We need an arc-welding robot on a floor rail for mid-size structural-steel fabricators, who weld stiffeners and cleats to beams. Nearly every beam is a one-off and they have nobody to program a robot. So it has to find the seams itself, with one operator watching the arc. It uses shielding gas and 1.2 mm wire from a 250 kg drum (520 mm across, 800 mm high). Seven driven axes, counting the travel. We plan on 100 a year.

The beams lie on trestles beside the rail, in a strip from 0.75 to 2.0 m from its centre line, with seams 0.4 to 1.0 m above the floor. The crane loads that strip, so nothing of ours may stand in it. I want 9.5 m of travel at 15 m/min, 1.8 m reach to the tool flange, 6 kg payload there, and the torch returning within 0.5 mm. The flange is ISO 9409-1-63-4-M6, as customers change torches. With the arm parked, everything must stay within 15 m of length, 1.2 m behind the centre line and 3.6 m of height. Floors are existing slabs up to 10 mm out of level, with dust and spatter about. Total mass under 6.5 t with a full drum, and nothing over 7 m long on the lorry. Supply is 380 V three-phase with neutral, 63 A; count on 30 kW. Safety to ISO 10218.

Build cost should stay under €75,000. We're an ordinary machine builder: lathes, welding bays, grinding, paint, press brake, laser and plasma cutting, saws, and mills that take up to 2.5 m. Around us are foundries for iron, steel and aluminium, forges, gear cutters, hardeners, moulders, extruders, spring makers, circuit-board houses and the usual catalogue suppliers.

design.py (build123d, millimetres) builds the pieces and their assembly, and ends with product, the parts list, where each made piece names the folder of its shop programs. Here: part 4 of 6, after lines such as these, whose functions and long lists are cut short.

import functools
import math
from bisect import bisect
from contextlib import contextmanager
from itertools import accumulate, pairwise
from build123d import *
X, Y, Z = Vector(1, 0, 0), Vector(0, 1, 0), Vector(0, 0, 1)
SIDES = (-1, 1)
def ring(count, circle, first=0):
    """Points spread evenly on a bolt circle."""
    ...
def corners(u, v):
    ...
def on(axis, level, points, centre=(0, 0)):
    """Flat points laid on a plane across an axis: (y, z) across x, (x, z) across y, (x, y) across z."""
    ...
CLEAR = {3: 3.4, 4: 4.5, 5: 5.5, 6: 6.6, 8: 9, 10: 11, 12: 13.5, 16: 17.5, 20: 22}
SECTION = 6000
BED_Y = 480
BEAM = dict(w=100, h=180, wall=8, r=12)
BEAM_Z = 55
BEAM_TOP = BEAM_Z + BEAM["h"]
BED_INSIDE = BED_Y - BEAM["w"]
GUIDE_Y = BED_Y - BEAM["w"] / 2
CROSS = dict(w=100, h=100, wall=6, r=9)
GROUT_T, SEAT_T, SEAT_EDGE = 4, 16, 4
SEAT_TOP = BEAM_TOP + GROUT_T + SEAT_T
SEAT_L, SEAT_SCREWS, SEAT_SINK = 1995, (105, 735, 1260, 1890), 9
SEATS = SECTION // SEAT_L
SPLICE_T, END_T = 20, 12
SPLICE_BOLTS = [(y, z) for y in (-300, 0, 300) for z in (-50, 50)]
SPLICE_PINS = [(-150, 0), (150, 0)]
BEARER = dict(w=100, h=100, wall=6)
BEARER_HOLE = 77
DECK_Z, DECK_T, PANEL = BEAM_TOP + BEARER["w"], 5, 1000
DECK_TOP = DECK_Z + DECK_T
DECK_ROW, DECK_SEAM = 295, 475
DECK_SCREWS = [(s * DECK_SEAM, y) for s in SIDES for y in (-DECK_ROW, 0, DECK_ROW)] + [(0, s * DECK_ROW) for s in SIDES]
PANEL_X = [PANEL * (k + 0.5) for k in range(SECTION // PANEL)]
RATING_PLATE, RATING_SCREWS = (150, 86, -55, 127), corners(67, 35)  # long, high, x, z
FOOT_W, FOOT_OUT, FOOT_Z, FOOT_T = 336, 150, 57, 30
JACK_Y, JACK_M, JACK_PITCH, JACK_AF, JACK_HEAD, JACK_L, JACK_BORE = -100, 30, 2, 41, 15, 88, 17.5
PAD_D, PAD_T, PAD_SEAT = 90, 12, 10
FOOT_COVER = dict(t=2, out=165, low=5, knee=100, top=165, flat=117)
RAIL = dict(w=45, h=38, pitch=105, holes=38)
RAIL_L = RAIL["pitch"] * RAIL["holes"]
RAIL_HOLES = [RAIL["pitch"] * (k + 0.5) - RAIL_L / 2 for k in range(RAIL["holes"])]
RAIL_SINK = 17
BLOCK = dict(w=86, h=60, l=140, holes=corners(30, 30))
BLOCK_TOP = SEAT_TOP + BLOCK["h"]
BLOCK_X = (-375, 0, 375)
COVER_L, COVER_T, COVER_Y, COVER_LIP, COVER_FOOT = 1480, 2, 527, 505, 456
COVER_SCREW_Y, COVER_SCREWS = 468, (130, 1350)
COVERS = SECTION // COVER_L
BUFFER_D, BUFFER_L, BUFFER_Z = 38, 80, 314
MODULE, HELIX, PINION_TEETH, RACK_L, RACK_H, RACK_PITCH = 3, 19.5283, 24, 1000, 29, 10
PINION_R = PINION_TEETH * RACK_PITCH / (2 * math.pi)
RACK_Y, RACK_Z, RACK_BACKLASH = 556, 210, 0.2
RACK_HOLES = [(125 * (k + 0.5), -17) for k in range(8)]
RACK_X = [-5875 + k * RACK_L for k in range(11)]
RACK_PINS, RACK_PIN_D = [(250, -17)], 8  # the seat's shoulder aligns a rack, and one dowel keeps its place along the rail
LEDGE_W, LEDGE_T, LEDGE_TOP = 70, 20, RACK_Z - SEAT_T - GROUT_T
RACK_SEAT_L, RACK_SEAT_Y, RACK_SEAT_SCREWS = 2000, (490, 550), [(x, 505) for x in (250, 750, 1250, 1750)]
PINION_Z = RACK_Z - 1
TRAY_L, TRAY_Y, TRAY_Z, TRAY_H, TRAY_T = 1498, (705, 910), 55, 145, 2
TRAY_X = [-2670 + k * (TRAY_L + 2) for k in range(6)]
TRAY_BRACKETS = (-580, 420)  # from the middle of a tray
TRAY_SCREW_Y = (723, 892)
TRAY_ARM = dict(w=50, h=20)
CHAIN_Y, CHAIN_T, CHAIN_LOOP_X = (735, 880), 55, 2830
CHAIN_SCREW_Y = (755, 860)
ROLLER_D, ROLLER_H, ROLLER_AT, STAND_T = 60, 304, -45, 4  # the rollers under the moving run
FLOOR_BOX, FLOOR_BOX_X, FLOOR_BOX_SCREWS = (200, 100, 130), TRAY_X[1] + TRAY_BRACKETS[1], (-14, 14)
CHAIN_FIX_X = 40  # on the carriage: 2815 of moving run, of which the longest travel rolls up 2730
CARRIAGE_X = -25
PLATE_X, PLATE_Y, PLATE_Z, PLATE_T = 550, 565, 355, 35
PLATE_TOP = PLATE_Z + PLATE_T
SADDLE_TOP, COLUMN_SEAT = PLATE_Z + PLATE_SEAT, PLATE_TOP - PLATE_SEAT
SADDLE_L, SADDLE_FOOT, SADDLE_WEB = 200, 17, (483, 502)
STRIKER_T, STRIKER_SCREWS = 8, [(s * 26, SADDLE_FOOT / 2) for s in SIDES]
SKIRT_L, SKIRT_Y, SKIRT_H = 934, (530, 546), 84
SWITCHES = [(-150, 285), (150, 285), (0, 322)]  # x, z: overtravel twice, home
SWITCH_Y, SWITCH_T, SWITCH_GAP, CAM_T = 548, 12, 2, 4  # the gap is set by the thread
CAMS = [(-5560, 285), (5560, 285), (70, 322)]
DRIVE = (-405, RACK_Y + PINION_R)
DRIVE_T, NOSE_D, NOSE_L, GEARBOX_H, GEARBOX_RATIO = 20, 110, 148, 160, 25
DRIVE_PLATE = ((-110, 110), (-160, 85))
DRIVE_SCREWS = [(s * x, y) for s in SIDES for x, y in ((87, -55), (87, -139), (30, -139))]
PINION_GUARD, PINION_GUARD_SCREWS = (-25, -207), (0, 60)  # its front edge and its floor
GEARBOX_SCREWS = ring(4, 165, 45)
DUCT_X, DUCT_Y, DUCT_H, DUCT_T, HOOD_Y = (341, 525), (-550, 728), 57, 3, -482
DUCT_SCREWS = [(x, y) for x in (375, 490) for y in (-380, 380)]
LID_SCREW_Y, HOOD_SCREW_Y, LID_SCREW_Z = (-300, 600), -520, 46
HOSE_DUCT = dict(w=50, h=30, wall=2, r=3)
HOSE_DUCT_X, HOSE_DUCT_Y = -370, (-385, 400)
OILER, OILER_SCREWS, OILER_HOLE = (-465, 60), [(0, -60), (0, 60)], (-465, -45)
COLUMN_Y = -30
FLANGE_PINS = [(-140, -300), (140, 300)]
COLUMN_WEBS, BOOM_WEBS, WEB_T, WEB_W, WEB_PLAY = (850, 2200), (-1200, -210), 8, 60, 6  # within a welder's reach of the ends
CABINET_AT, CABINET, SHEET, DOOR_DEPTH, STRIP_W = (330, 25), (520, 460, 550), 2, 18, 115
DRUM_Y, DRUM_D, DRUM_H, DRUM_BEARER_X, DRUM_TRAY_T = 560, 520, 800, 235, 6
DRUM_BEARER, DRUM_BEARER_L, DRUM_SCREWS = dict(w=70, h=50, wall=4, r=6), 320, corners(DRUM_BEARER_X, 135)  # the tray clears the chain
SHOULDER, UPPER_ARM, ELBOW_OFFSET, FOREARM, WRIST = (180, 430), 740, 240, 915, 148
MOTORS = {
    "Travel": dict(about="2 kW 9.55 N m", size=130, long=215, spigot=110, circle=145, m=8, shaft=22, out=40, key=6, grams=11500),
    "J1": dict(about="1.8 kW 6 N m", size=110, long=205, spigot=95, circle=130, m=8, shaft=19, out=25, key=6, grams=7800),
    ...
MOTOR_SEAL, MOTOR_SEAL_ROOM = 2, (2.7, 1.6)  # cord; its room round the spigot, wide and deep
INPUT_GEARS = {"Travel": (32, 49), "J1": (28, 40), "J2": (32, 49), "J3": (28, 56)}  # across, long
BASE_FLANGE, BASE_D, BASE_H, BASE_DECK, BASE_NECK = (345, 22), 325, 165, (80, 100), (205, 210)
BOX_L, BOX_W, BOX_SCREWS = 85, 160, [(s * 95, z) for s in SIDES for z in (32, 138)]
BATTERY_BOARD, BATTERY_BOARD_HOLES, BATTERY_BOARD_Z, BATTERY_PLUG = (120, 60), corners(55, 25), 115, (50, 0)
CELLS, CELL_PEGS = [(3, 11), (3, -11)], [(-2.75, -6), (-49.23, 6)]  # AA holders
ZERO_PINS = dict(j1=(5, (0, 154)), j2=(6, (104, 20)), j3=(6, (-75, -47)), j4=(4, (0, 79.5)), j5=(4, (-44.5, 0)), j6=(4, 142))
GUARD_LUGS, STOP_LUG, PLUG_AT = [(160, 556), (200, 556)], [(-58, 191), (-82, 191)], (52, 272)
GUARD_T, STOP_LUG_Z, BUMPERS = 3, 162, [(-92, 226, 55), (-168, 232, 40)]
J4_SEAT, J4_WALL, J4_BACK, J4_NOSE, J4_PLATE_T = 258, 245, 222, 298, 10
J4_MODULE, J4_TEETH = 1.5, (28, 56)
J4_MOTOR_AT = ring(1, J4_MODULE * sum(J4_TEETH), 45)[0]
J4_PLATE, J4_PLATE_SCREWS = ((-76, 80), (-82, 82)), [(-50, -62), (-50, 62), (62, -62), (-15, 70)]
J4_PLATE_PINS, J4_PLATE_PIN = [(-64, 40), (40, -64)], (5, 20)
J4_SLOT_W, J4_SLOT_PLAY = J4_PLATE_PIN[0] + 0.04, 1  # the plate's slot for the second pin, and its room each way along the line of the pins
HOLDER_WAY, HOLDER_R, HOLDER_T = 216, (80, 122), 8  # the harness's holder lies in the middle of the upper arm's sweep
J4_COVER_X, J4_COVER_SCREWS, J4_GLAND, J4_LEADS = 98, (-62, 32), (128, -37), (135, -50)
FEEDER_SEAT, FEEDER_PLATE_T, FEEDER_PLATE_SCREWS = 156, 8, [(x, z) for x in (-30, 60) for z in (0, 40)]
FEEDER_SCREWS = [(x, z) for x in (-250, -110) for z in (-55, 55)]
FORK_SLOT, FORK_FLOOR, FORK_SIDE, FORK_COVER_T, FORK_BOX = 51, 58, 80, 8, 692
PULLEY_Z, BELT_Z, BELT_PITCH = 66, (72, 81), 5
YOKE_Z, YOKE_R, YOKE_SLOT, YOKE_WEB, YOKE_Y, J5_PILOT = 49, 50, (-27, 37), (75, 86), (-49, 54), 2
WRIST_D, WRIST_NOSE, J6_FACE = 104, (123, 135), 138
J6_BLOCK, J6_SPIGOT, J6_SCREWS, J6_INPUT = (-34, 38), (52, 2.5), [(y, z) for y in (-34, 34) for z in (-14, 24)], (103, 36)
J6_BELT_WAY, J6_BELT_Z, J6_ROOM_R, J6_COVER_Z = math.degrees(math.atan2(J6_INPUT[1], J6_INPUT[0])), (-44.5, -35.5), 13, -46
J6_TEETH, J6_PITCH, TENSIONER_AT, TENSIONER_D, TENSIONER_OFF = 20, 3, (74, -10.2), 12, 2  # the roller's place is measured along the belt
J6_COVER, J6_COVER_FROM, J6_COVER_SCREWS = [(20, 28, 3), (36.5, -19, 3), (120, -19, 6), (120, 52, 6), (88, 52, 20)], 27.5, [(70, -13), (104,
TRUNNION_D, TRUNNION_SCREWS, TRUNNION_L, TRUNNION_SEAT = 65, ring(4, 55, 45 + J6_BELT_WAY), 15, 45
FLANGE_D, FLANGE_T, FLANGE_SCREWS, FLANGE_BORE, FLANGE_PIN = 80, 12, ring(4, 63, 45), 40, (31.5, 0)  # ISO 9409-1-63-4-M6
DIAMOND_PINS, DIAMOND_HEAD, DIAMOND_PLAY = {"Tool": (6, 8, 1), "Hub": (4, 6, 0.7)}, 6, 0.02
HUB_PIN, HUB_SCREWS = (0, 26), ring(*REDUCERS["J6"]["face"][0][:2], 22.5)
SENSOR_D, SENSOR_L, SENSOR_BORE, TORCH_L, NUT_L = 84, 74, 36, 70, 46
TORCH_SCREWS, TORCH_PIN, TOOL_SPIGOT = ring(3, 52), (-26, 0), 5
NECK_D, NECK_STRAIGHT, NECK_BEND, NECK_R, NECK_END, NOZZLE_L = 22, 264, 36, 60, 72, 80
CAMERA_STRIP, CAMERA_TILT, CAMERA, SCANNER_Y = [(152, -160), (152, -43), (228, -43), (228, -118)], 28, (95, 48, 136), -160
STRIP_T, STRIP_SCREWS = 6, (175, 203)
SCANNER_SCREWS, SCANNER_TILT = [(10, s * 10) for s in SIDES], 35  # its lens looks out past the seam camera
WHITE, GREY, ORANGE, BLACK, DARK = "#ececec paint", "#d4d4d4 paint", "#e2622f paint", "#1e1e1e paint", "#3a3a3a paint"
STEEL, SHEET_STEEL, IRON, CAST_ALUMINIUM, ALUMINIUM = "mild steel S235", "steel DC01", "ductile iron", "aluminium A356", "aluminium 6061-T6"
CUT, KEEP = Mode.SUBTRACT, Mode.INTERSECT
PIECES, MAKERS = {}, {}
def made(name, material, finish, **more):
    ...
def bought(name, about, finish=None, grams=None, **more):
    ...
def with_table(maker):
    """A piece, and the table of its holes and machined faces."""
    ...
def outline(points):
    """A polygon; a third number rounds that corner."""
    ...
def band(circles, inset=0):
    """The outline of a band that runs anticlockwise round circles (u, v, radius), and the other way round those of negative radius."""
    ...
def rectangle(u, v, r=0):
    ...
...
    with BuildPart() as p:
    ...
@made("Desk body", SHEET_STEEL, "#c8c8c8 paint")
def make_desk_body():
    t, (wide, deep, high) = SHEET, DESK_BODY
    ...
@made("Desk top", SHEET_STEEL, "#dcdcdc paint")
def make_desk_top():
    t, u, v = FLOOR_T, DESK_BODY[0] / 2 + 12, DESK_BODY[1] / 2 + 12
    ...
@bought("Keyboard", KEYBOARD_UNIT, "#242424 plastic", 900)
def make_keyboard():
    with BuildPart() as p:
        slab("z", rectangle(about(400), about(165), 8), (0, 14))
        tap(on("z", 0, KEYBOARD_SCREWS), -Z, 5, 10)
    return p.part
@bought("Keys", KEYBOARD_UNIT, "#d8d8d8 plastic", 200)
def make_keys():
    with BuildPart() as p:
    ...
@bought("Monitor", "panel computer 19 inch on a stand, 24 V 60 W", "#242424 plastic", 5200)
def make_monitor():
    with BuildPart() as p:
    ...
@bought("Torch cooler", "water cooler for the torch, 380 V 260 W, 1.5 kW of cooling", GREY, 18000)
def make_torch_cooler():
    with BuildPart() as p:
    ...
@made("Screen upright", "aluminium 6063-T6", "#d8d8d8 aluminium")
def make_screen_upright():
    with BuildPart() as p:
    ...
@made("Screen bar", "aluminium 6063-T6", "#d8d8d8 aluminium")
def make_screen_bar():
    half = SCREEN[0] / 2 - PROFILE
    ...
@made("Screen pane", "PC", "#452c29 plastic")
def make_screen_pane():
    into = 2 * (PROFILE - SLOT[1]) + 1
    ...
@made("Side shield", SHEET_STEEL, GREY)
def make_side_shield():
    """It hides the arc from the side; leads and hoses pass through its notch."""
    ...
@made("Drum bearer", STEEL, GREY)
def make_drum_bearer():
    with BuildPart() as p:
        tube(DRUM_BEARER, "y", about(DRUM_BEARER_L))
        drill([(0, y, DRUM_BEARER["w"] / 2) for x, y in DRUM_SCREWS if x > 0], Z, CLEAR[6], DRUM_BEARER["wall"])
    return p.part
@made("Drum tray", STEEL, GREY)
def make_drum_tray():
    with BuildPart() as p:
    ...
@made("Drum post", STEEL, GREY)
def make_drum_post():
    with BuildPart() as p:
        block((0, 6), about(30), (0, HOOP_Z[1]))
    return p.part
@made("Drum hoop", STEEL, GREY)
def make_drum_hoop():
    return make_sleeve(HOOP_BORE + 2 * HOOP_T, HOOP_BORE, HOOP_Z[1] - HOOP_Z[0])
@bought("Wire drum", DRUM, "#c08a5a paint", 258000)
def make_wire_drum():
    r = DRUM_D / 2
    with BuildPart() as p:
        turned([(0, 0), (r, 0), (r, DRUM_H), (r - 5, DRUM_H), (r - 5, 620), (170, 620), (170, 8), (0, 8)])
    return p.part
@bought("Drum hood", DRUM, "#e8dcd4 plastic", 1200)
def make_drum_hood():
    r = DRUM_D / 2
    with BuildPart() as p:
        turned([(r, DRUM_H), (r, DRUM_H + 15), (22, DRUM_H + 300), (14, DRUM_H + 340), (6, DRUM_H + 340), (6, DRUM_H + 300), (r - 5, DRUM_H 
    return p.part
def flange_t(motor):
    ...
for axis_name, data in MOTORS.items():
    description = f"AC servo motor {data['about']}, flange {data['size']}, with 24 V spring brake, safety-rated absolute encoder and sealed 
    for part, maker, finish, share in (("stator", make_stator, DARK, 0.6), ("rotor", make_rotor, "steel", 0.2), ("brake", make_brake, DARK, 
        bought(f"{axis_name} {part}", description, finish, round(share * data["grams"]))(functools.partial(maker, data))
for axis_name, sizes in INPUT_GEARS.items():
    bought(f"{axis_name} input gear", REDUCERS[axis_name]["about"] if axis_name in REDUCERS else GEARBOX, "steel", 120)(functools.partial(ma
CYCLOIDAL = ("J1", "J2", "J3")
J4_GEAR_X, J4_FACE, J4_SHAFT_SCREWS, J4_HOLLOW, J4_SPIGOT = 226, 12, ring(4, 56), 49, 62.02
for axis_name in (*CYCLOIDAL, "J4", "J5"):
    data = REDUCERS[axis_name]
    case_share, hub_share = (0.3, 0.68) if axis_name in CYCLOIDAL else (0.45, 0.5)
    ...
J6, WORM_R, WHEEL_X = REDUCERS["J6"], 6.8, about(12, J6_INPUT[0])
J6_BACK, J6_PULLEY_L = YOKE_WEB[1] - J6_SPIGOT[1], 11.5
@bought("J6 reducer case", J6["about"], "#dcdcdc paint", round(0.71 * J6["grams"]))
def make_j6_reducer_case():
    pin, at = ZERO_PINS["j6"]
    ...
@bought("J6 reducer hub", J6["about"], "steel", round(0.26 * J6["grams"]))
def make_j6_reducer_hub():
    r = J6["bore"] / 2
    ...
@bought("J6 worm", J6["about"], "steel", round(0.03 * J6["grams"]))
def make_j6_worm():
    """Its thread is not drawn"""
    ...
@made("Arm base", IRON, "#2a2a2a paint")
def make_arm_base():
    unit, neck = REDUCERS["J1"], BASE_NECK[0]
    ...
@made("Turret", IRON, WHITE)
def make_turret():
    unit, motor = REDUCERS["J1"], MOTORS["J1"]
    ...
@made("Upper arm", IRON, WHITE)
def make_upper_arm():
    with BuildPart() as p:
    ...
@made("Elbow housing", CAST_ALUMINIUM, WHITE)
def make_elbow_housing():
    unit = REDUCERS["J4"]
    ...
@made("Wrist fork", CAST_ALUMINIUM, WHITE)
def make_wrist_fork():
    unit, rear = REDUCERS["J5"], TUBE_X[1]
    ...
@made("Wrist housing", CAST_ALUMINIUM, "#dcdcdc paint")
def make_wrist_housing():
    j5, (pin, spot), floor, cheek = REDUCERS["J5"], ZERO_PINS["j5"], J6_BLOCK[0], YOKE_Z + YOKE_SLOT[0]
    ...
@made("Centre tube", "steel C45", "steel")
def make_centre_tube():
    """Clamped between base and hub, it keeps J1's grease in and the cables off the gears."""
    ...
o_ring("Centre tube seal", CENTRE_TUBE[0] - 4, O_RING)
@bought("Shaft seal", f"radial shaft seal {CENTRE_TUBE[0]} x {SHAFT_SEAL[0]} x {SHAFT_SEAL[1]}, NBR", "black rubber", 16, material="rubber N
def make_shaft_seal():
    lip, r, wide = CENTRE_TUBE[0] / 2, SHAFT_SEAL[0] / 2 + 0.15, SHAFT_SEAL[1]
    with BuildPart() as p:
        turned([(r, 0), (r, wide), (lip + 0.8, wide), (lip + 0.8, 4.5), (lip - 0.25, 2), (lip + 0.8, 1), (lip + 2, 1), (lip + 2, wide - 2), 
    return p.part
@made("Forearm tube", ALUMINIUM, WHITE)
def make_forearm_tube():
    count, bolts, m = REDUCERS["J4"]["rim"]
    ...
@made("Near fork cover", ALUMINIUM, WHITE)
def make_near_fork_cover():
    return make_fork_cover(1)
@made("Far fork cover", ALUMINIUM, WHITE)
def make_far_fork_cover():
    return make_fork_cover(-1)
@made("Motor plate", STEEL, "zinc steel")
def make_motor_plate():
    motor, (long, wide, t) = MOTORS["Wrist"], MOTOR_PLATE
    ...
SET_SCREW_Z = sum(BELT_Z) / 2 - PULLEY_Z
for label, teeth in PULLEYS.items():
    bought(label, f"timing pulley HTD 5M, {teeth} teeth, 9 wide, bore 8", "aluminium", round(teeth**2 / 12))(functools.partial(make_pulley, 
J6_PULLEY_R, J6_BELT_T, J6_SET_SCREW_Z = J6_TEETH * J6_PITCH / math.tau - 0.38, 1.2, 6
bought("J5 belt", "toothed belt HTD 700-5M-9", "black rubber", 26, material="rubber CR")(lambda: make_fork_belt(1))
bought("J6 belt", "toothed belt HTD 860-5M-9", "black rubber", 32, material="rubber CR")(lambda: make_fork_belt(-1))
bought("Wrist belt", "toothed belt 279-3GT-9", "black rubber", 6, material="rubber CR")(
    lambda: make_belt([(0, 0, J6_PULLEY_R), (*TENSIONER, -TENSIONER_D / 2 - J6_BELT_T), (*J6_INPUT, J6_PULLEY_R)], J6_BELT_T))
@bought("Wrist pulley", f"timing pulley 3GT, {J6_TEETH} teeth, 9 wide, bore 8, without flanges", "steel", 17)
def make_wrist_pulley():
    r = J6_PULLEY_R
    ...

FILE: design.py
@bought("Belt tensioner", "flanged tension roller 12 x 9 on needles, with an eccentric hub that its screw clamps", "steel", 9)
def make_belt_tensioner():
    """Roller and hub are drawn as one"""
    r, low, high = TENSIONER_D / 2, J6_BLOCK[0] - J6_BELT_Z[1] - 0.2, J6_BLOCK[0] - J6_BELT_Z[0] + 0.2
    with BuildPart() as p:
        turned([(0, 0), (r - 1, 0), (r - 1, 0.4), (r + 1.5, 0.4), (r + 1.5, low), (r, low), (r, high), (r + 1.5, high), (r + 1.5, high + 0.9), (0, high + 0.9)])
        drill([(TENSIONER_OFF, 0, high + 0.9)], Z, 7.4, high + 0.9 - 7)
        drill([(TENSIONER_OFF, 0, 7)], Z, CLEAR[4], 7)
    return p.part


@made("Belt cover", SHEET_STEEL, "#dcdcdc paint")
def make_belt_cover():
    """Its rear edge slides in under the trunnion."""
    with BuildPart() as p:
        slab("z", outline(J6_COVER), (-SHEET, 0))
        rods(on("z", 0, J6_COVER_SCREWS), -Z, CLEAR[4], SHEET, CUT)
    return p.part


@bought("Closing cap", f"closing cap {TRUNNION_SEAT} x 7, NBR over steel", "grey rubber", 12, material="rubber NBR")
def make_closing_cap():
    """It shuts the belt's room once the screws of the J5 hub are in."""
    r = TRUNNION_SEAT / 2 + 0.15
    with BuildPart() as p:
        turned([(0, 0), (r - 0.5, 0), (r, 0.5), (r, 7), (r - 2, 7), (r - 2, 2), (0, 2)])
    return p.part


WRIST_BEARING_Z = FORK_FLOOR - 7 - YOKE_Z
TRUNNION_OUTSIDE = [(22, -3), (22.48, -2.5), (22.48, 0), (TRUNNION_D / 2 - 0.5, 0), (TRUNNION_D / 2 + 0.01, 0.5), (TRUNNION_D / 2 + 0.01, WRIST_BEARING_Z + 7), (34.5, WRIST_BEARING_Z + 7), (34.5, TRUNNION_L)]
TRUNNION_INSIDE = [(12, TRUNNION_L), (12, TRUNNION_L - 6), (10, TRUNNION_L - 6), (10, 3), (12, 3), (12, -3)]


@made("Trunnion", "steel C45", "steel")
def make_trunnion():
    with BuildPart() as p:
        turned(TRUNNION_OUTSIDE + TRUNNION_INSIDE)
        drill(on("z", TRUNNION_L, [(x, -y) for x, y in TRUNNION_SCREWS]), Z, CLEAR[4], TRUNNION_L)
    return p.part


COLLAR_Z, INNER_BEARING_Z = YOKE_Z + TRUNNION_L, YOKE_Z - 3
PINION_SHAFT = [(3.5, INNER_BEARING_Z - J6_PULLEY_L), (3.99, INNER_BEARING_Z - J6_PULLEY_L + 0.5), (3.99, INNER_BEARING_Z + 0.3), (5.5, INNER_BEARING_Z + 0.3), (6, INNER_BEARING_Z + 0.8),
                (6, COLLAR_Z), (7.5, COLLAR_Z), (7.5, PULLEY_Z), (3.99, PULLEY_Z), (3.99, FORK_SIDE + 2.5), (3.5, FORK_SIDE + 3)]
SHAFT_FLATS = [(4, INNER_BEARING_Z - J6_SET_SCREW_Z), (4, PULLEY_Z + SET_SCREW_Z)]


@made("Pinion shaft", "steel C45", "steel")
def make_pinion_shaft():
    with BuildPart() as p:
        turned([(0, PINION_SHAFT[0][1]), *PINION_SHAFT, (0, PINION_SHAFT[-1][1])])
        for r, z in SHAFT_FLATS:
            mill_off("x", rectangle(about(18), about(7, z)), (r, r - 0.5), "pocket")
    return p.part


HUB_SEAT, RIM_R = J6_FACE - WRIST + FLANGE_T, FLANGE_D / 2 - 0.01
TOOL_FLANGE = [(FLANGE_BORE / 2, HUB_SEAT), (J6["hub"] / 2, HUB_SEAT), (J6["hub"] / 2, 0), (RIM_R, 0), (RIM_R, FLANGE_T - 0.5), (RIM_R - 0.5, FLANGE_T), (FLANGE_BORE / 2 + 0.5, FLANGE_T), (FLANGE_BORE / 2, FLANGE_T - 0.5)]


@made("Tool flange", "steel C45", "blackened steel")
def make_tool_flange():
    """ISO 9409-1-63-4-M6: rim 80 h8, centring bore 40 H7, pin hole 6 H7 and four M6 on a circle of 63."""
    (pin, at), t = ZERO_PINS["j6"], FLANGE_T - HUB_SEAT
    with BuildPart() as p:
        turned(TOOL_FLANGE)
        counterbore(on("z", FLANGE_T, HUB_SCREWS), Z, 4, t, 4.5)
        tap(on("z", FLANGE_T, FLANGE_SCREWS), Z, 6, FLANGE_T)
        ream(on("z", FLANGE_T, [FLANGE_PIN]), Z, DIAMOND_PINS["Tool"][0], 7)
        ream(on("z", FLANGE_T, [HUB_PIN]), Z, DIAMOND_PINS["Hub"][0], t)
        ream([(-FLANGE_D / 2, 0, at - WRIST + FLANGE_T)], -X, pin, 6)
    return p.part


LINER_D, LINER_HEAD, LINER_BORE, LINER_L = J4_HOLLOW - 2, 45, 41, 104
LINER_OUTSIDE = [(LINER_HEAD / 2 - 0.4, 0), (LINER_HEAD / 2 + 0.02, 0.8), (LINER_HEAD / 2 + 0.02, J4_PLATE_T), (LINER_D / 2, J4_PLATE_T), (LINER_D / 2, LINER_L - 1), (LINER_D / 2 - 0.5, LINER_L)]
LINER_INSIDE = [(LINER_BORE / 2 + 1.5, LINER_L), (LINER_BORE / 2, LINER_L - 4), (LINER_BORE / 2, 3), (LINER_BORE / 2 + 0.8, 0)]


@made("J4 liner", ALUMINIUM, "aluminium")
def make_j4_liner():
    """It stands still in the motor plate, and keeps the cables off J4's gear and wave generator."""
    with BuildPart() as p:
        turned(LINER_OUTSIDE + LINER_INSIDE)
    return p.part


@bought("Harness holder", "cable holder with a rubber-lined eye of 32, for one screw M6", "#181818 plastic", 30, material="PA6")
def make_harness_holder():
    with BuildPart() as p:
        slab("z", band([(HOLDER_R[0], 0, 9), (HOLDER_R[1], 0, 22)]), (-HOLDER_T, 0))
        disc("z", 32, (-HOLDER_T, 0), (HOLDER_R[1], 0), CUT)
        drill([(HOLDER_R[0], 0, 0)], Z, CLEAR[6], HOLDER_T)
    return p.part


J4_PINION_HUB, J4_PINION_L = (30, 10), 24


@made("J4 pinion", "alloy steel 42CrMo4", "steel")
def make_j4_pinion():
    d, long = J4_PINION_HUB
    with BuildPart() as p:
        slab("z", involute_gear(J4_MODULE, J4_TEETH[0]), (long, J4_PINION_L))
        disc("z", d, (0, long))
        disc("z", MOTORS["J4"]["shaft"], (0, J4_PINION_L), mode=CUT)
        tap([(d / 2, 0, long / 2)], X, 4, d / 2 - 6)
    return p.part


@made("J4 gear", "alloy steel 42CrMo4", "steel")
def make_j4_gear():
    with BuildPart() as p:
        slab("z", involute_gear(J4_MODULE, J4_TEETH[1]), (0, J4_FACE))
        disc("z", J4_HOLLOW, (0, J4_FACE), mode=CUT)
        disc("z", J4_SPIGOT, (J4_FACE - 2, J4_FACE), mode=CUT)
        drill(on("z", 0, J4_SHAFT_SCREWS), -Z, CLEAR[3], J4_FACE - 2)
    return p.part


def j4_plate_slot():
    first, second = map(Vector, J4_PLATE_PINS)
    return band([(*tuple(second + (second - first).normalized() * s * J4_SLOT_PLAY)[:2], J4_SLOT_W / 2) for s in SIDES])


@made("J4 motor plate", ALUMINIUM, "aluminium")
def make_j4_motor_plate():
    """One dowel locates it and the other clocks it, in a slot that lies square to the gears' line of centres."""
    motor, t = MOTORS["J4"], J4_PLATE_T
    with BuildPart() as p:
        slab("x", rectangle(*J4_PLATE, 5), (-t, 0))
        ream([(0, 0, 0)], X, LINER_HEAD, t)
        ream(on("x", 0, [J4_MOTOR_AT]), X, motor["spigot"], t)
        ream(on("x", 0, J4_PLATE_PINS[:1]), X, J4_PLATE_PIN[0], t)
        slab("x", j4_plate_slot(), (-t, 0), CUT)
        tap(on("x", 0, ring(4, motor["circle"], 45), J4_MOTOR_AT), X, motor["m"], t)
        drill(on("x", 0, J4_PLATE_SCREWS), X, CLEAR[5], t)
        for s in SIDES:
            tap([(-t / 2, y, s * J4_PLATE[1][1]) for y in J4_COVER_SCREWS], Z * s, 4, 8, blind=True)
    return p.part


def pan(y, z, deep, lips=0):
    """A box folded from one blank, open at x = 0 and closed at x = -deep; y and z are inside. Two of its walls may end in lips."""
    t = SHEET
    back, (y0, y1), (z0, z1) = t / 2 - deep, *((low - t / 2, high + t / 2) for low, high in (y, z))
    line = [(0, y0), (back, y0), (back, y1), (0, y1)]
    folded("z", [(-t / 2, y0 - lips), (-t / 2, y0), *line[1:3], (-t / 2, y1), (-t / 2, y1 + lips)] if lips else line, t, (z[0] + t + 0.5, z[1] - t - 0.5))
    folded("y", [(0, z0), (back, z0), (back, z1), (0, z1)], t, (y[0] + t + 0.5, y[1] - t - 0.5))
    for level in (z0, z1):  # the walls reach on into the corners
        block((2 * t + 2 - deep, 0), (y[0] - t, y[1] + t), about(t, level))


GROMMET_HOLE, COVER_PLAY = 40, 0.3


@made("J4 cover", SHEET_STEEL, WHITE)
def make_j4_cover():
    (low, high), (_, side) = J4_PLATE
    with BuildPart() as p:
        pan((low - COVER_PLAY, high + COVER_PLAY), about(2 * side + 0.1), J4_BACK - J4_COVER_X)
        disc("x", GROMMET_HOLE, (J4_COVER_X - J4_BACK, -J4_PLATE_T), mode=CUT)
        rods([(J4_LEADS[0] - J4_BACK, low + 1, J4_LEADS[1])], -Y, GROMMET_HOLE, 2 * SHEET, CUT)
        rods([(J4_GLAND[0] - J4_BACK, J4_GLAND[1], side - 1)], Z, 22.5, 2 * SHEET, CUT)
        rods([(-J4_PLATE_T / 2, y, -2 * side) for y in J4_COVER_SCREWS], Z, CLEAR[4], 4 * side, CUT)
    return p.part


bought("Cover gland", "cable gland M22 with strain relief ring and plug", "#181818 plastic", 35)(lambda: make_panel_part([(27, 0), (27, 9, 3), (14, 9), (14, 12)]))
BOX_Z = (8, BASE_H - 2)
# Heavy-duty connectors on the back of the box, where a hand reaches them: description, place, span of the screws
BOX_SOCKETS = {"Harness socket": ("size 24B, six modules of four poles 400 V 25 A and two brake poles", -30, 130), "Signal socket": ("size 16B, 42 poles for the encoders and the sensor, and two gigabit modules", 30, 103)}
SOCKET_W, SOCKET_H, SOCKET_Z = 43, 88, sum(BOX_Z) / 2


def socket_screws(name):
    return corners(16, BOX_SOCKETS[name][2] / 2)


def make_harness_socket(name):
    """Housing, locking levers and the hood with its side gland are drawn as one"""
    long = BOX_SOCKETS[name][2] - 10
    with BuildPart() as p:
        slab("z", rectangle(about(SOCKET_W), about(long + 20), 4), (0, 4))
        slab("x", outline([(-long / 2, 4), (long / 2, 4), (long / 2, SOCKET_H, 8), (-long / 2, SOCKET_H, 8)]), about(SOCKET_W))
        block(about(SOCKET_W + 8), about(long - 30), (18, 30))
        disc("y", 40, (-long / 2 - 18, -long / 2), (0, SOCKET_H - 24))
        drill(on("z", 4, socket_screws(name)), Z, CLEAR[4], 4)
    return p.part


for label, (description, _, span) in BOX_SOCKETS.items():
    bought(label, f"heavy-duty connector with hood, {description}", "#444444 paint", 6 * span)(functools.partial(make_harness_socket, label))


@made("Connector box", SHEET_STEEL, "#444444 paint")
def make_connector_box():
    with BuildPart() as p:
        pan(about(BOX_W), (BOX_Z[0] + SHEET, BOX_Z[1] - SHEET), BOX_L, lips=23)
        rods(on("x", 0, BOX_SCREWS), -X, 6, SHEET, CUT)
        for name, (_, y, span) in BOX_SOCKETS.items():
            slab("x", rectangle(about(35, y), about(span - 18, SOCKET_Z), 2), (-BOX_L, SHEET - BOX_L), CUT)
            rods(on("x", -BOX_L, socket_screws(name), (y, SOCKET_Z)), X, CLEAR[4], SHEET, CUT)
    return p.part


@made("Battery board", "FR4", "#1f6b3a plastic")
def make_battery_board():
    return make_board(BATTERY_BOARD, BATTERY_BOARD_HOLES, [(x + u, y + v) for x, y in CELLS for u, v in CELL_PEGS])


@made("Cable guard", SHEET_STEEL, "#5c5c5c paint")
def make_cable_guard():
    t = GUARD_T
    with BuildPart() as p:
        folded("x", [(546, -t / 2), (622, -t / 2), (622, -62), (580, -62)], t, (136, 216))
        rods(on("z", 0, GUARD_LUGS), -Z, CLEAR[6], t, CUT)
    return p.part


@made("Bumper plate", STEEL, WHITE)
def make_bumper_plate():
    with BuildPart() as p:
        slab("z", band([(*STOP_LUG[0], 14), (*BUMPERS[0][:2], 18), (*BUMPERS[1][:2], 12), (*STOP_LUG[1], 14)]), (0, 8))
        drill(on("z", 8, STOP_LUG), Z, CLEAR[6], 8)
        tap([(x, y, 8) for x, y, _ in BUMPERS], Z, 8, 8)
    return p.part


def make_bumper(d):
    with BuildPart() as p:
        turned([(0, 0), (d / 2, 0), (d / 2, 22, 7), (0, 22)])
        stud([(0, 0, 0)], -Z, 8, 8)
    return p.part


for label, (*_, across) in zip(("Large", "Small"), BUMPERS):
    bought(f"{label} bumper", f"rubber bumper {across} x 22 with M8 stud", "black rubber", across)(functools.partial(make_bumper, across))


@bought("Lock cap", "rubber cap 25 x 8 with M10 stud", "black rubber", 20)
def make_lock_cap():
    """It closes the thread of the transport lock."""
    with BuildPart() as p:
        turned([(0, 0), (12.5, 0), (12.5, 8, 3), (0, 8)])
        stud([(0, 0, 0)], -Z, 10, 15)
    return p.part


@made("Feeder plate", ALUMINIUM, "#444444 paint")
def make_feeder_plate():
    t = FEEDER_PLATE_T
    with BuildPart() as p:
        slab("y", rectangle((-275, 88), about(150), 10), (0, t))
        countersink(on("y", t, FEEDER_PLATE_SCREWS), Y, 8, t)
        drill(on("y", t, FEEDER_SCREWS), Y, CLEAR[6], t)
    return p.part


FEEDER = "four-roll filler feeder for a welding robot, 24 V 90 W, with gas valve and torch connector"
FEEDER_AXIS = ELBOW_OFFSET - FEEDER_SEAT - FEEDER_PLATE_T


@bought("Wire feeder", FEEDER, "#55504e paint", 5200)
def make_wire_feeder():
    side, high = 85, 181
    with BuildPart() as p:
        slab("y", outline([(-285, -side, 6), (-40, -side, 6), (12, -60, 6), (12, 60, 6), (-40, side, 6), (-285, side, 6)]), (0, high))
        for s in SIDES:
            with Locations(*[(x, y, s * side) for x in (-235, -160, -85) for y in (32, 50, 128, 146)]):
                Box(56, 9, 10, mode=CUT)  # louvres
        tap(on("y", 0, FEEDER_SCREWS), -Y, 6, 14)
    return p.part


@bought("Feeder drive", FEEDER, "#1c1c1c plastic", 1500)
def make_feeder_drive():
    with BuildPart() as p:
        slab("y", rectangle((12, 88), (-60, 78), 8), (0, 58))
        slab("y", rectangle((12, 50), about(110), 6), (58, 150))
        disc("x", 42, (12, 94), (FEEDER_AXIS, 0))
        rods([(32, 22, 78), (68, 30, 78)], Z, 26, 10)
        disc("x", 28, (60, 94), (FEEDER_AXIS, 0), CUT)
    return p.part


@bought("Feeder guard", FEEDER, "#d8282a plastic", 150)
def make_feeder_guard():
    with BuildPart() as p:
        slab("x", rectangle((58, 160), (30, 86), 10), (50, 90))
    return p.part


SENSOR_FLAT, SENSOR_WINDOW = -CAMERA_STRIP[1][1] - STRIP_T / 2, (18, 36)


@bought("Collision sensor", "hollow torch collision sensor for ISO 9409-1-63-4-M6, 24 V", "chrome", 750)
def make_collision_sensor():
    r, inner, spigot = SENSOR_D / 2, SENSOR_BORE / 2, FLANGE_BORE / 2 - 0.01
    with BuildPart() as p:
        turned([(inner, -TOOL_SPIGOT), (spigot - 0.5, -TOOL_SPIGOT), (spigot, 0.5 - TOOL_SPIGOT), (spigot, 0), (r, 0), (r, 10), (r - 2, 11), (r - 2, 14), (r, 15), (r, SENSOR_L - 6), (r - 6, SENSOR_L), (inner, SENSOR_L)])
        block((-r - 1, -SENSOR_FLAT), about(30), (0, SENSOR_L), CUT)
        tap([(-SENSOR_FLAT, 0, x - WRIST) for x in STRIP_SCREWS], -X, 5, 10)
        drill([(0, -r, SENSOR_WINDOW[1])], -Y, SENSOR_WINDOW[0], r)  # the cameras' leads come out here
        counterbore(on("z", SENSOR_L, FLANGE_SCREWS), Z, 6, SENSOR_L, SENSOR_L - 8)
        ream(on("z", 0, [FLANGE_PIN]), -Z, DIAMOND_PINS["Tool"][0], 8)
        bore((0, 0, SENSOR_L), Z, FLANGE_BORE, TOOL_SPIGOT + 1)
        ream(on("z", SENSOR_L, [TORCH_PIN]), Z, DIAMOND_PINS["Hub"][0], 6)
        tap(on("z", SENSOR_L, TORCH_SCREWS), Z, 4, 12)
    return p.part


NECK_IN, NECK_WALL, NOZZLE_THREAD = 22, 5, 22
NECK_THREAD, NOSE_H, NECK_COLLAR, NECK_KEY = (36, 1.5), 16, (30, 4), 4


@bought("Torch body", "water-cooled robot torch body 500 A, 100 % duty, for a through-arm cable of 26", "#1a1a1a plastic", 600)
def make_torch_body():
    top, spigot = TORCH_L + NOSE_H, FLANGE_BORE / 2 - 0.01
    with BuildPart() as p:
        turned([(0, -TOOL_SPIGOT), (spigot - 0.5, -TOOL_SPIGOT), (spigot, 0.5 - TOOL_SPIGOT), (spigot, 0), (32, 0), (32, 40), (27, 46), (27, TORCH_L), (0, TORCH_L)])
        stud([(0, 0, TORCH_L)], Z, NECK_THREAD[0], NOSE_H, NECK_THREAD[1])
        disc("z", 28, (-TOOL_SPIGOT, 36), mode=CUT)
        disc("z", NECK_D - 2 * NECK_WALL, (0, top), mode=CUT)
        disc("z", NECK_D + 0.02, (TORCH_L - NECK_IN - 0.5, top), mode=CUT)
        block((0, NECK_D / 2 + 2.5), about(NECK_KEY + 0.02), (top - 14, top), CUT)
        counterbore(on("z", TORCH_L, TORCH_SCREWS), Z, 4, TORCH_L, TORCH_L - 10)
        ream(on("z", 0, [TORCH_PIN]), -Z, DIAMOND_PINS["Hub"][0], 7)
    return p.part


NECK_UNIT = f"water-cooled torch neck 500 A, bent {NECK_BEND} degrees, keyed, with its union nut; its outer tube is insulated from the conductor"


@bought("Neck nut", NECK_UNIT, "#c81e1e plastic", 70)
def make_neck_nut():
    """It draws the neck's collar down on the torch body."""
    with BuildPart() as p:
        turned([(NECK_D / 2 + 0.2, 0.5), (27, 0.5), (27, NUT_L - 12), (18, NUT_L), (NECK_D / 2 + 0.2, NUT_L)])
        rods(on("z", 0, ring(10, 58)), Z, 9, NUT_L, CUT)
        tap([(0, 0, 0.5)], -Z, NECK_THREAD[0], NOSE_H + NECK_COLLAR[1] - 0.5, pitch=NECK_THREAD[1])
    return p.part


NECK_TIP = Pos(NECK_R, 0, NECK_STRAIGHT) * Rot(0, NECK_BEND, 0) * Pos(-NECK_R, 0, NECK_END)
NECK_WAY = Plane(NECK_TIP).z_dir


@bought("Torch neck", NECK_UNIT, "#dcb870 brass", 650)
def make_torch_neck():
    """Water jacket, conductor and liner are drawn as one tube"""
    seat = NECK_IN + NOSE_H
    with BuildPart() as p:
        with BuildLine():
            bent = (NECK_TIP * Pos(0, 0, -NECK_END)).position
            Line((0, 0, 0), (0, 0, NECK_STRAIGHT))
            TangentArc((0, 0, NECK_STRAIGHT), bent, tangent=Z)
            Line(bent, NECK_TIP.position)
        with BuildSketch():
            Circle(NECK_D / 2)
            Circle(NECK_D / 2 - NECK_WALL, mode=CUT)
        sweep()
        add(make_sleeve(NECK_COLLAR[0], NECK_D - 1, NECK_COLLAR[1]).moved(Pos(0, 0, seat)))
        block((NECK_D / 2 - 1, NECK_D / 2 + 2), about(NECK_KEY), (seat - 12, seat))
        add(make_sleeve(NECK_D + 4, NECK_D - 1, 3).moved(NECK_TIP * Pos(0, 0, -NOZZLE_THREAD - 3)))  # the nozzle's seat
        tap([NECK_TIP.position], NECK_WAY, 14, 16, pitch=2)
        enter("stud", [NECK_TIP.position], NECK_WAY, d=NECK_D, depth=NOZZLE_THREAD, pitch=1.5)
    return p.part


NOZZLE_OUTSIDE = [(13.5, 0), (14, 0.5), (14, 48), (10, NOZZLE_L)]
NOZZLE_TAP, NOZZLE_CORE = NOZZLE_THREAD + 4, 20.4
NOZZLE_INSIDE = [(8, NOZZLE_L), (8, 48), (NOZZLE_CORE / 2, 45), (NOZZLE_CORE / 2, NOZZLE_TAP), (NECK_D / 2, NOZZLE_TAP), (NECK_D / 2, 0)]


@made("Gas nozzle", "brass C360", "#b8964e brass")
def make_gas_nozzle():
    with BuildPart() as p:
        turned(NOZZLE_OUTSIDE + NOZZLE_INSIDE)
        enter("tap", [(0, 0, 0)], -Z, d=NECK_D, depth=NOZZLE_TAP, pitch=1.5)
    return p.part


@bought("Contact tip", "contact tip 1.2 mm with its gas diffuser, M14", "copper", 30)
def make_contact_tip():
    with BuildPart() as p:
        turned([(0, 0), (7.8, 0), (7.8, 12), (4, 17), (4, 56), (2.5, 62), (0, 62)])
        stud([(0, 0, 0)], -Z, 14, 14, 2)
        disc("z", 1.4, (-14, 62), mode=CUT)
        disc("z", 9, (-14, 10), mode=CUT)
        for way in (X, Y):  # gas holes
            rods([Z * 6 - way * 10], way, 4, 20, CUT)
    return p.part


CAMERA_WAY = Vector(math.cos(math.radians(CAMERA_TILT)), math.sin(math.radians(CAMERA_TILT)))
CAMERA_SEAT = Plane(Vector(CAMERA_STRIP[-1]) + CAMERA_WAY * 50 + CAMERA_WAY.cross(Z) * STRIP_T / 2, x_dir=CAMERA_WAY, z_dir=CAMERA_WAY.cross(Z))
CAMERA_SCREWS, BRACKET_W, STRIP_R = [(0, -12), (0, 12)], 45, 9
CAMERA_LINE = [*CAMERA_STRIP, tuple(Vector(CAMERA_STRIP[-1]) + CAMERA_WAY * 66)[:2]]


@made("Camera bracket", "aluminium 5052-H32", "aluminium")
def make_camera_bracket():
    t = STRIP_T
    with BuildPart() as p:
        folded("z", CAMERA_LINE, t, about(BRACKET_W), r=STRIP_R)
        drill([(x, -SENSOR_FLAT, 0) for x in STRIP_SCREWS], Y, CLEAR[5], t)
        drill(on("x", CAMERA_STRIP[0][0] - t / 2, SCANNER_SCREWS, (SCANNER_Y, 0)), -X, CLEAR[5], t)
        drill([CAMERA_SEAT.from_local_coords(at) for at in CAMERA_SCREWS], CAMERA_SEAT.z_dir, CLEAR[5], t)
    return p.part


SEAM_CAMERA = "laser seam camera, gigabit Ethernet, 24 V 15 W"


@bought("Seam camera", SEAM_CAMERA, "#6c6c6c paint", 560)
def make_seam_camera():
    long, deep, wide = CAMERA
    with BuildPart() as p:
        slab("x", rectangle(about(wide), (0, deep), 6), about(long, -16))
        rods([(long / 2 - 16, y, deep / 2) for y in (-40, 40)], -X, 26, 3, CUT)  # laser window and lens
        tap(on("z", 0, CAMERA_SCREWS), -Z, 5, 9)
    return p.part


@bought("Camera plugs", SEAM_CAMERA, "#161616 plastic", 46)
def make_camera_plugs():
    long, deep, wide = CAMERA
    with BuildPart() as p:
        block((-long / 2 - 19, -long / 2 - 16), about(wide - 20), (8, deep - 8))
        rods([(-long / 2 - 19, y, deep / 2) for y in (-32, 32)], -X, 17, 48)
    return p.part

@bought("Scanning camera", "scanning camera with an oblique lens and its plug, gigabit Ethernet, 24 V 4 W", "#181818 plastic", 240)
def make_scanning_camera():
    sight, root = -Vector(math.sin(math.radians(SCANNER_TILT)), 0, math.cos(math.radians(SCANNER_TILT))), Vector(-6, 0, 14)
    with BuildPart() as p:
        turned([(0, 0), (22, 0), (22, 55, 4), (14, 60), (14, 130, 3), (0, 130)])
        rods([root], sight, 22, 36)
        rods([root + sight * 36], -sight, 17, 3, CUT)
        tap(on("z", 0, SCANNER_SCREWS), -Z, 5, 10)
    return p.part


# ======== Assembly. Copies are entered in the order of their fitting, each in the frame and on the body that is open.

COPIES, BODIES, JOINS, ORDER = {}, {}, [], []
OPEN = dict(frame=Location(), body="frame", steps=ORDER)


@functools.cache
def built(name):
    return with_table(MAKERS[name])


def copies(name):
    return [built(name)[0].moved(place) for place in COPIES[name]]


def facing(origin, z, x=None):
    return Plane(origin, x_dir=x, z_dir=z).location


@contextmanager
def within(frame=Location(), body=None, steps=None):
    before = dict(OPEN)
    OPEN.update(frame=before["frame"] * frame, body=body or before["body"], steps=before["steps"] if steps is None else steps)
    yield
    OPEN.update(before)


def step(names, way, travel):
    """One step of the order; way is where the copies come from, a list of moves, or None for a belt or chain."""
    turn = lambda move: [round(value, 4) for value in (OPEN["frame"] * Pos(move)).position - OPEN["frame"].position]
    how = dict(in_place="wound") if way is None else dict(path=[turn(move) for move in way]) if isinstance(way, list) else {"from": turn(way), "travel": travel}
    OPEN["steps"].append(dict(put=names, **how))


@contextmanager
def group(name, way=Z, travel=300):
    """What is built aside, and then fitted as one."""
    steps = []
    with within(steps=steps):
        yield
    ORDER.append(dict(group=name, steps=steps))
    step([f"@{name}"], way, travel)


def place(name, places=Location(), body=None):
    names = []
    for where in places if isinstance(places, list) else [places]:
        COPIES.setdefault(name, []).append(OPEN["frame"] * (where if isinstance(where, Location) else Pos(where)))
        names.append(f"{name}-{len(COPIES[name])}")
    BODIES.setdefault(body or OPEN["body"], []).extend(names)
    return names


def put(name, places=Location(), way=Z, travel=100, body=None):
    names = place(name, places, body)
    step(names, way, travel)
    return names


def join(names, others, kind="weld"):
    JOINS.extend([name, other, kind] for name in names for other in others)
    return names


def fasten(kind, m, length, points, way, body=None, travel=None):
    """Screws whose heads bear at the points; one by one if they need a longer way in."""
    if travel:
        return [name for point in points for name in put(screw(kind, m, length), facing(point, way), way, travel, body)]
    return put(screw(kind, m, length), [facing(point, way) for point in points], way, length + 5, body)


def on_panel(name, points, way, t, nut="Panel nut M22", x=None, aside=None):
    put(name, [facing(point, way, x) for point in points], way, 30)
    put(nut, [facing(Vector(point) - way * t, -way) for point in points], [-way * 25, aside] if aside else -way, 45)


def weld_nuts(m, points, way, to, out=None):
    """On the back of a thin wall; in a tube they come in by its open end."""
    for point in points:
        join(to, put(f"Weld nut M{m}", facing(point, way), [way * (m + 2), out] if out else way, 20))


def line_port(hole, wall, point, way, of):
    """A grommet, pushed in from the side that way points to."""
    join(put(grommet(hole, wall), facing(point, -Vector(way)), way, wall + 10), of, "snap")


def earth_stud(point, way, to):
    join(to, put("Earth stud", facing(point, way), way, 25))


def grease_plugs(name, centre, axis, r):
    for point, way in port_mouths(name, centre, axis, r):
        put("Grease plug", facing(point - way * 1.5, way), way, 20)


def motor_parts(name, rotor):
    """A servo motor at the open frame, with its reducer's input gear if it has one."""
    step([*place(f"{name} stator"), *place(f"{name} rotor", body=rotor), *place(f"{name} brake"), *place(f"{name} encoder")], Z, 100)
    if name in INPUT_GEARS:
        put(f"{name} input gear", way=-Z, body=rotor)
        fasten("Cap", 6, 20, [(0, 0, -MOTORS[name]["out"] - 6)], -Z, rotor)


def motor_screws(name, length):
    motor = MOTORS[name]
    fasten("Cap", motor["m"], length, on("z", flange_t(motor), ring(4, motor["circle"], 45)), Z)


def geared_motor(name, frame):
    with within(frame):
        with group(f"{name} motor", Z, 120):
            motor_parts(name, f"{name.lower()} rotor")
            if name in CYCLOIDAL:
                put(f"Motor seal {MOTORS[name]['spigot']}", (0, 0, -MOTOR_SEAL_ROOM[1] / 2), -Z)
        motor_screws(name, 25)


def bed_section(end):
    start, beams = min(0, end * SECTION), {}
    for s in SIDES:
        beams[s] = put("Bed beam", facing((0, s * GUIDE_Y, BEAM_Z + BEAM["h"] / 2), Z, X * end))
    both = beams[-1] + beams[1]
    crosses = join(put("Cross member", [(end * x, 0, BEAM_TOP - CROSS["h"] / 2) for x in PANEL_X], travel=200), both)
    splice = join(put("Splice plate", facing((0, 0, BEAM_Z + BEAM["h"] / 2), Z, X * end), travel=200), both)
    end_plate = join(put("End plate", facing((end * SECTION, 0, BEAM_Z), Z, X * end), X * end), both)
    for s, row in ((-1, -DECK_ROW), (1, 0), (1, DECK_ROW)):
        join(put("Deck bearer", facing((start + (s < 0) * SECTION, row + s * BEARER_HOLE, BEAM_TOP + BEARER["w"] / 2), -Y * s, X * s), travel=120), crosses + end_plate)
    join(put("Rack ledge", (start, BED_Y, LEDGE_TOP), Y), beams[1])
    brackets = [(tray + x, BED_INSIDE, BEAM_Z - TRAY_ARM["h"] / 2) for tray in TRAY_X for x in TRAY_BRACKETS if (tray + x >= 0) == (end > 0)]
    join(put("Tray bracket", brackets, Y, 120), beams[1])
    for s in SIDES:
        feet = [foot(end * x, s) for x in PANEL_X]
        plates = join(put("Foot plate", [at * Pos(0, 0, FOOT_Z) for at in feet], Y * s), beams[s])
        for bracket, plate in zip(put("Foot bracket", [at * Pos(0, 0, FOOT_Z + FOOT_T) for at in feet], Y * s, 150), plates):
            join([bracket], [plate] + beams[s])
        put("Jack screw", [at * Pos(0, JACK_Y, PAD_SEAT) for at in feet], travel=110)
    earth_stud((end * 100, BED_Y, BEAM_Z + 45), Y, beams[1])
    return splice


def foot(x, side):
    return facing((x, side * BED_Y, 0), Z, -X * side)


def set_seat(name, frame, bed, screws, top, length):
    """A milled seat is lowered into its grout, and screwed down once that has set."""
    with within(frame):
        grout = join(put(f"{name} grout"), [bed], "glue")
        seat = join(put(f"{name} seat"), grout, "glue")
        fasten("Cap", 8, length, on("z", top - SEAT_SINK, screws), Z)
    return seat


def assemble_rail():
    feet = {s: [foot(end * x, s) for end in SIDES for x in PANEL_X] for s in SIDES}
    put("Floor pad", [at * Pos(0, JACK_Y, 0) for at in feet[-1] + feet[1]])
    splices = []
    for end, name in ((1, "right section"), (-1, "left section")):
        with group(name, Z, 400):
            splices += bed_section(end)
    middle = (0, BEAM_Z + BEAM["h"] / 2)
    join(put("Flange dowel", [facing(point, X) for point in on("x", -DOWELS["Flange"][1] / 2, SPLICE_PINS, middle)], X, 45), splices, "press")
    fasten("Cap", 16, 60, on("x", SPLICE_T, SPLICE_BOLTS, middle), X)
    put("Splice nut", [facing(point, -X) for point in on("x", -SPLICE_T, SPLICE_BOLTS, middle)], -X, 30)
    put("Anchor", [at * Pos(0, JACK_Y, 0) for at in feet[-1] + feet[1]], travel=150)
    for s in SIDES:
        put("Foot cover", feet[s], Y * s, 160)
    for s in SIDES:
        fasten("Button", 5, 10, [(at.position.X + s * (FOOT_W / 2 + FOOT_COVER["t"]), side * (BED_Y - JACK_Y), FOOT_Z + FOOT_T / 2) for side in SIDES for at in feet[side]], X * s)
    put("Rating plate", (RATING_PLATE[2], -BED_Y, RATING_PLATE[3]), -Y)
    fasten("Button", 4, 8, on("y", -BED_Y - 1, RATING_SCREWS, RATING_PLATE[2:]), -Y)

    rack_seats = []
    for k in range(-SEATS, SEATS):
        for s in SIDES:
            beam = f"Bed beam-{1 + (s > 0) + 2 * (k < 0)}"
            set_seat("Guide", facing(((k + (s < 0)) * SEAT_L, s * GUIDE_Y, SEAT_TOP), Z, X * s), beam, [(x, 0) for x in SEAT_SCREWS], 0, 20)
        rack_seats += set_seat("Rack", Pos(k * RACK_SEAT_L, 0, RACK_Z), f"Rack ledge-{1 + (k < 0)}", RACK_SEAT_SCREWS, SEAT_EDGE, 30)
    for k in (0, -1, 1):
        put("Guide rail", [(k * RAIL_L, s * GUIDE_Y, SEAT_TOP) for s in SIDES])
        fasten("Cap", 12, 35, [(k * RAIL_L + x, s * GUIDE_Y, SEAT_TOP + RAIL["h"] - RAIL_SINK) for s in SIDES for x in RAIL_HOLES], Z)
        if k == 0:
            for x in BLOCK_X:
                put("Runner block", [facing((CARRIAGE_X + x, s * GUIDE_Y, SEAT_TOP), Z, -X if x > 0 else X) for s in SIDES], X, RAIL_L / 2 + 200 - x, "carriage")
    for end in SIDES:
        put("Buffer", [facing((end * SECTION, s * GUIDE_Y, BUFFER_Z), -X * end) for s in SIDES], -X * end, 20)
    for x in RACK_X:
        put("Rack", (x, RACK_Y, RACK_Z))
    fasten("Cap", 8, 35, [point for x in RACK_X for point in on("z", RACK_Z + RACK_H - 9, RACK_HOLES, (x, RACK_Y))], Z)
    pins = [point for x in RACK_X for point in on("z", RACK_Z + 2 - SEAT_T, RACK_PINS, (x, RACK_Y))]
    for pin, (x, _, _) in zip(put("Rack dowel", pins, travel=50), pins):
        join([pin], [rack_seats[int(x // RACK_SEAT_L) + SEATS]], "press")
    for s in SIDES:
        covers = [put("Guide cover", facing((s * k * COVER_L, s * COVER_Y, SEAT_TOP), Z, X * s), Y * s) for k in range(-COVERS, COVERS)]
        fasten("Button", 5, 12, [(k * COVER_L + x, s * COVER_SCREW_Y, SEAT_TOP + COVER_T) for k in range(-COVERS, COVERS) for x in COVER_SCREWS], Z)
        for end, cover in zip(SIDES, (covers[0], covers[-1])):
            join(put("Cover cap", facing((s * end * (COVERS * COVER_L + 2), s * COVER_Y, SEAT_TOP), Z, X * s), Y * s), cover)
    for x, z in CAMS:
        join(put("Switch cam", (x, COVER_Y, z), Y), covers[int(x // COVER_L) + COVERS])

    put("Chain tray", [(x, TRAY_Y[0], TRAY_Z) for x in TRAY_X], travel=200)
    fasten("Button", 6, 12, [(tray + x, y, CHAIN_Z) for tray in TRAY_X for x in TRAY_BRACKETS for y in TRAY_SCREW_Y if tray + x not in dict(ROLLERS)], Z)
    with within(Pos(FLOOR_BOX_X, TRAY_Y[1], BEAM_Z - TRAY_ARM["h"] / 2)):
        step(place("Floor box") + place("Floor stop", (0, 6 + FLOOR_BOX[1] / 2, 15 + FLOOR_BOX[2])), Y, 50)
        fasten("Cap", 6, 14, [(x, 6, 0) for x in FLOOR_BOX_SCREWS], Y)
    with within(Pos(CARRIAGE_X, 0, 0), "carriage"):
        saddles = [facing((x, s * GUIDE_Y, BLOCK_TOP), Z, X * s) for x in BLOCK_X for s in SIDES]
        put("Saddle", saddles)
        fasten("Countersunk", 12, 30, [point for at in saddles for point in on("z", BLOCK_TOP + SADDLE_FOOT, BLOCK["holes"], tuple(at.position)[:2])], Z)
        for end in SIDES:
            for s in SIDES:
                with within(facing((end * (BLOCK_X[-1] + SADDLE_L / 2), s * GUIDE_Y, BLOCK_TOP), Z, X * end)):
                    put("Striker", way=X)
                    fasten("Countersunk", 6, 20, on("x", STRIKER_T, STRIKER_SCREWS), X)
    panels = [end * x for end in SIDES for x in PANEL_X]
    put("Deck panel", [(x, 0, DECK_Z) for x in panels])
    fasten("Button", 6, 12, [point for x in panels for point in on("z", DECK_TOP, DECK_SCREWS, (x, 0))], Z)


def assemble_carriage():
    with group("carriage plate"):
        plate = put("Carriage plate", (0, 0, PLATE_TOP))
        join(put("Skirt", (0, -sum(SKIRT_Y) / 2, PLATE_Z), -Z), plate)
        join(put("Switch bracket", (0, SWITCH_Y, PLATE_Z), -Z), plate)
        join(put("Chain bracket", (CHAIN_FIX_X, 0, PLATE_TOP), Y), plate)
        for s in SIDES:
            with within(Pos(s * DRUM_BEARER_X, DRUM_Y, PLATE_TOP + DRUM_BEARER["w"] / 2)):
                bearer = join(put("Drum bearer"), plate)
                for x, y in DRUM_SCREWS[:2]:
                    weld_nuts(6, [(0, y, DRUM_BEARER["w"] / 2 - DRUM_BEARER["wall"])], -Z, bearer, Y * y)
        join(put("Hose duct", (HOSE_DUCT_X, HOSE_DUCT_Y[0], PLATE_TOP + HOSE_DUCT["w"] / 2)), plate)
        # The column's dowels are pressed in on the bench, so that no force passes the runner blocks
        join(put("Flange dowel", on("z", COLUMN_SEAT - 15, FLANGE_PINS, (0, COLUMN_Y))), plate, "press")
    fasten("Cap", 10, 40, on("z", PLATE_TOP - SADDLE_SINK, SADDLE_POINTS), Z)
    for s in SIDES:
        put("Skirt tab", (s * (SKIRT_L / 2 + 4), -sum(SKIRT_Y) / 2, PLATE_Z - 60), X * s)
        fasten("Cap", 8, 20, [(s * (SKIRT_L / 2 + 8), -sum(SKIRT_Y) / 2, PLATE_Z - 60)], X * s)
    put("Limit switch", [facing(point, Y) for point in on("y", SWITCH_Y + SWITCH_T, SWITCHES)], Y, 40)
    put("Lubricator", (*OILER, PLATE_TOP))
    fasten("Cap", 6, 16, on("z", PLATE_TOP + 6, OILER_SCREWS, OILER), Z)

    with within(Pos(*DRIVE, PLATE_TOP)):
        past_gap = (CARRIAGE_X + DRIVE[0] - RACK_X[0]) % RACK_PITCH + (RACK_Z + RACK_H / 2 - PINION_Z) * math.tan(math.radians(HELIX))
        mesh, pinion_z = Rot(0, 0, -90 - math.degrees(past_gap / PINION_R)), PINION_Z - PLATE_TOP
        with group("travel drive", [Y * 15, Z * 400]):
            put("Drive plate")
            step(place("Gearbox case", (0, 0, DRIVE_T)) + place("Gearbox output", Pos(0, 0, DRIVE_T) * mesh, "pinion"), Z, 250)
            fasten("Cap", 10, 30, on("z", DRIVE_T + 14, GEARBOX_SCREWS), Z)
            with within(Pos(0, 0, pinion_z) * mesh, "pinion"):
                put("Pinion", way=-Z)
                put("Pinion washer", (0, 0, -6), -Z)
                fasten("Cap", 12, 30, [(0, 0, -6)], -Z)
            with group("pinion guard", Y, 200):
                put("Pinion guard")
                on_panel("Grease brush", [BRUSH_AT], -Y, SHEET, "Panel nut M12")
            for s, x in zip(SIDES, DRIVE_PLATE[0]):
                fasten("Button", 5, 10, [(x + s * SHEET, y, DRIVE_T / 2) for y in PINION_GUARD_SCREWS], X * s)
        put("Drive washer", on("z", DRIVE_T, DRIVE_SCREWS), travel=40)
        fasten("Cap", 16, 50, on("z", DRIVE_T + 3, DRIVE_SCREWS), Z)
        geared_motor("Travel", Pos(0, 0, DRIVE_T + GEARBOX_H) * Rot(0, 0, -45))

    with within(Pos(sum(DUCT_X) / 2, 0, PLATE_TOP)):
        with group("cable duct"):
            duct = put("Cable duct")
            for s in SIDES:
                weld_nuts(5, [(s * (DUCT_W / 2 - DUCT_T), y, LID_SCREW_Z) for y in (HOOD_SCREW_Y, *LID_SCREW_Y)], -X * s, duct)
        fasten("Button", 6, 12, on("z", DUCT_T, DUCT_SCREWS, (-sum(DUCT_X) / 2, 0)), Z)
    with within(Pos(-CARRIAGE_X, 0, 0), "frame"):
        # The chain is unrolled into its tray
        step(place("Chain lying run", (0, CHAIN_Y[0], CHAIN_Z)) + place("Chain moving run", (0, CHAIN_Y[0], CHAIN_Z), "carriage"), None, None)
        for x, z in ROLLERS:
            put("Chain roller", (x, 0, z), [Z * 8, -X * 500, Z * 200])
        fasten("Cap", 6, 20, [(x, y, z + STAND_T) for x, z in ROLLERS for y in TRAY_SCREW_Y], Z)
        fasten("Cap", 6, 12, [(CHAIN_END_X, y, PLATE_TOP + 4) for y in CHAIN_SCREW_Y], Z, "carriage")
    with within(Pos(sum(DUCT_X) / 2, 0, PLATE_TOP)):
        put("Duct lid")
        put("Duct hood")
        for s in SIDES:
            fasten("Button", 5, 12, [(s * (DUCT_W / 2 + DUCT_T + 0.1), y, LID_SCREW_Z) for y in (HOOD_SCREW_Y, *LID_SCREW_Y)], X * s)


def gussets(name, points, out, up, to):
    join(put(name, [facing(point, up, out) for point in points], out, 150), to)


def diaphragm(name, at, out, travel, tube_copy):
    """Two angles, brought in by the nearer end of the tube."""
    with within(facing(at, out, X)):
        join(*[join(put(name, Pos(0, 0, k * WEB_T) * Rot(0, 0, 180 * k), Z, travel), tube_copy) for k in range(2)])
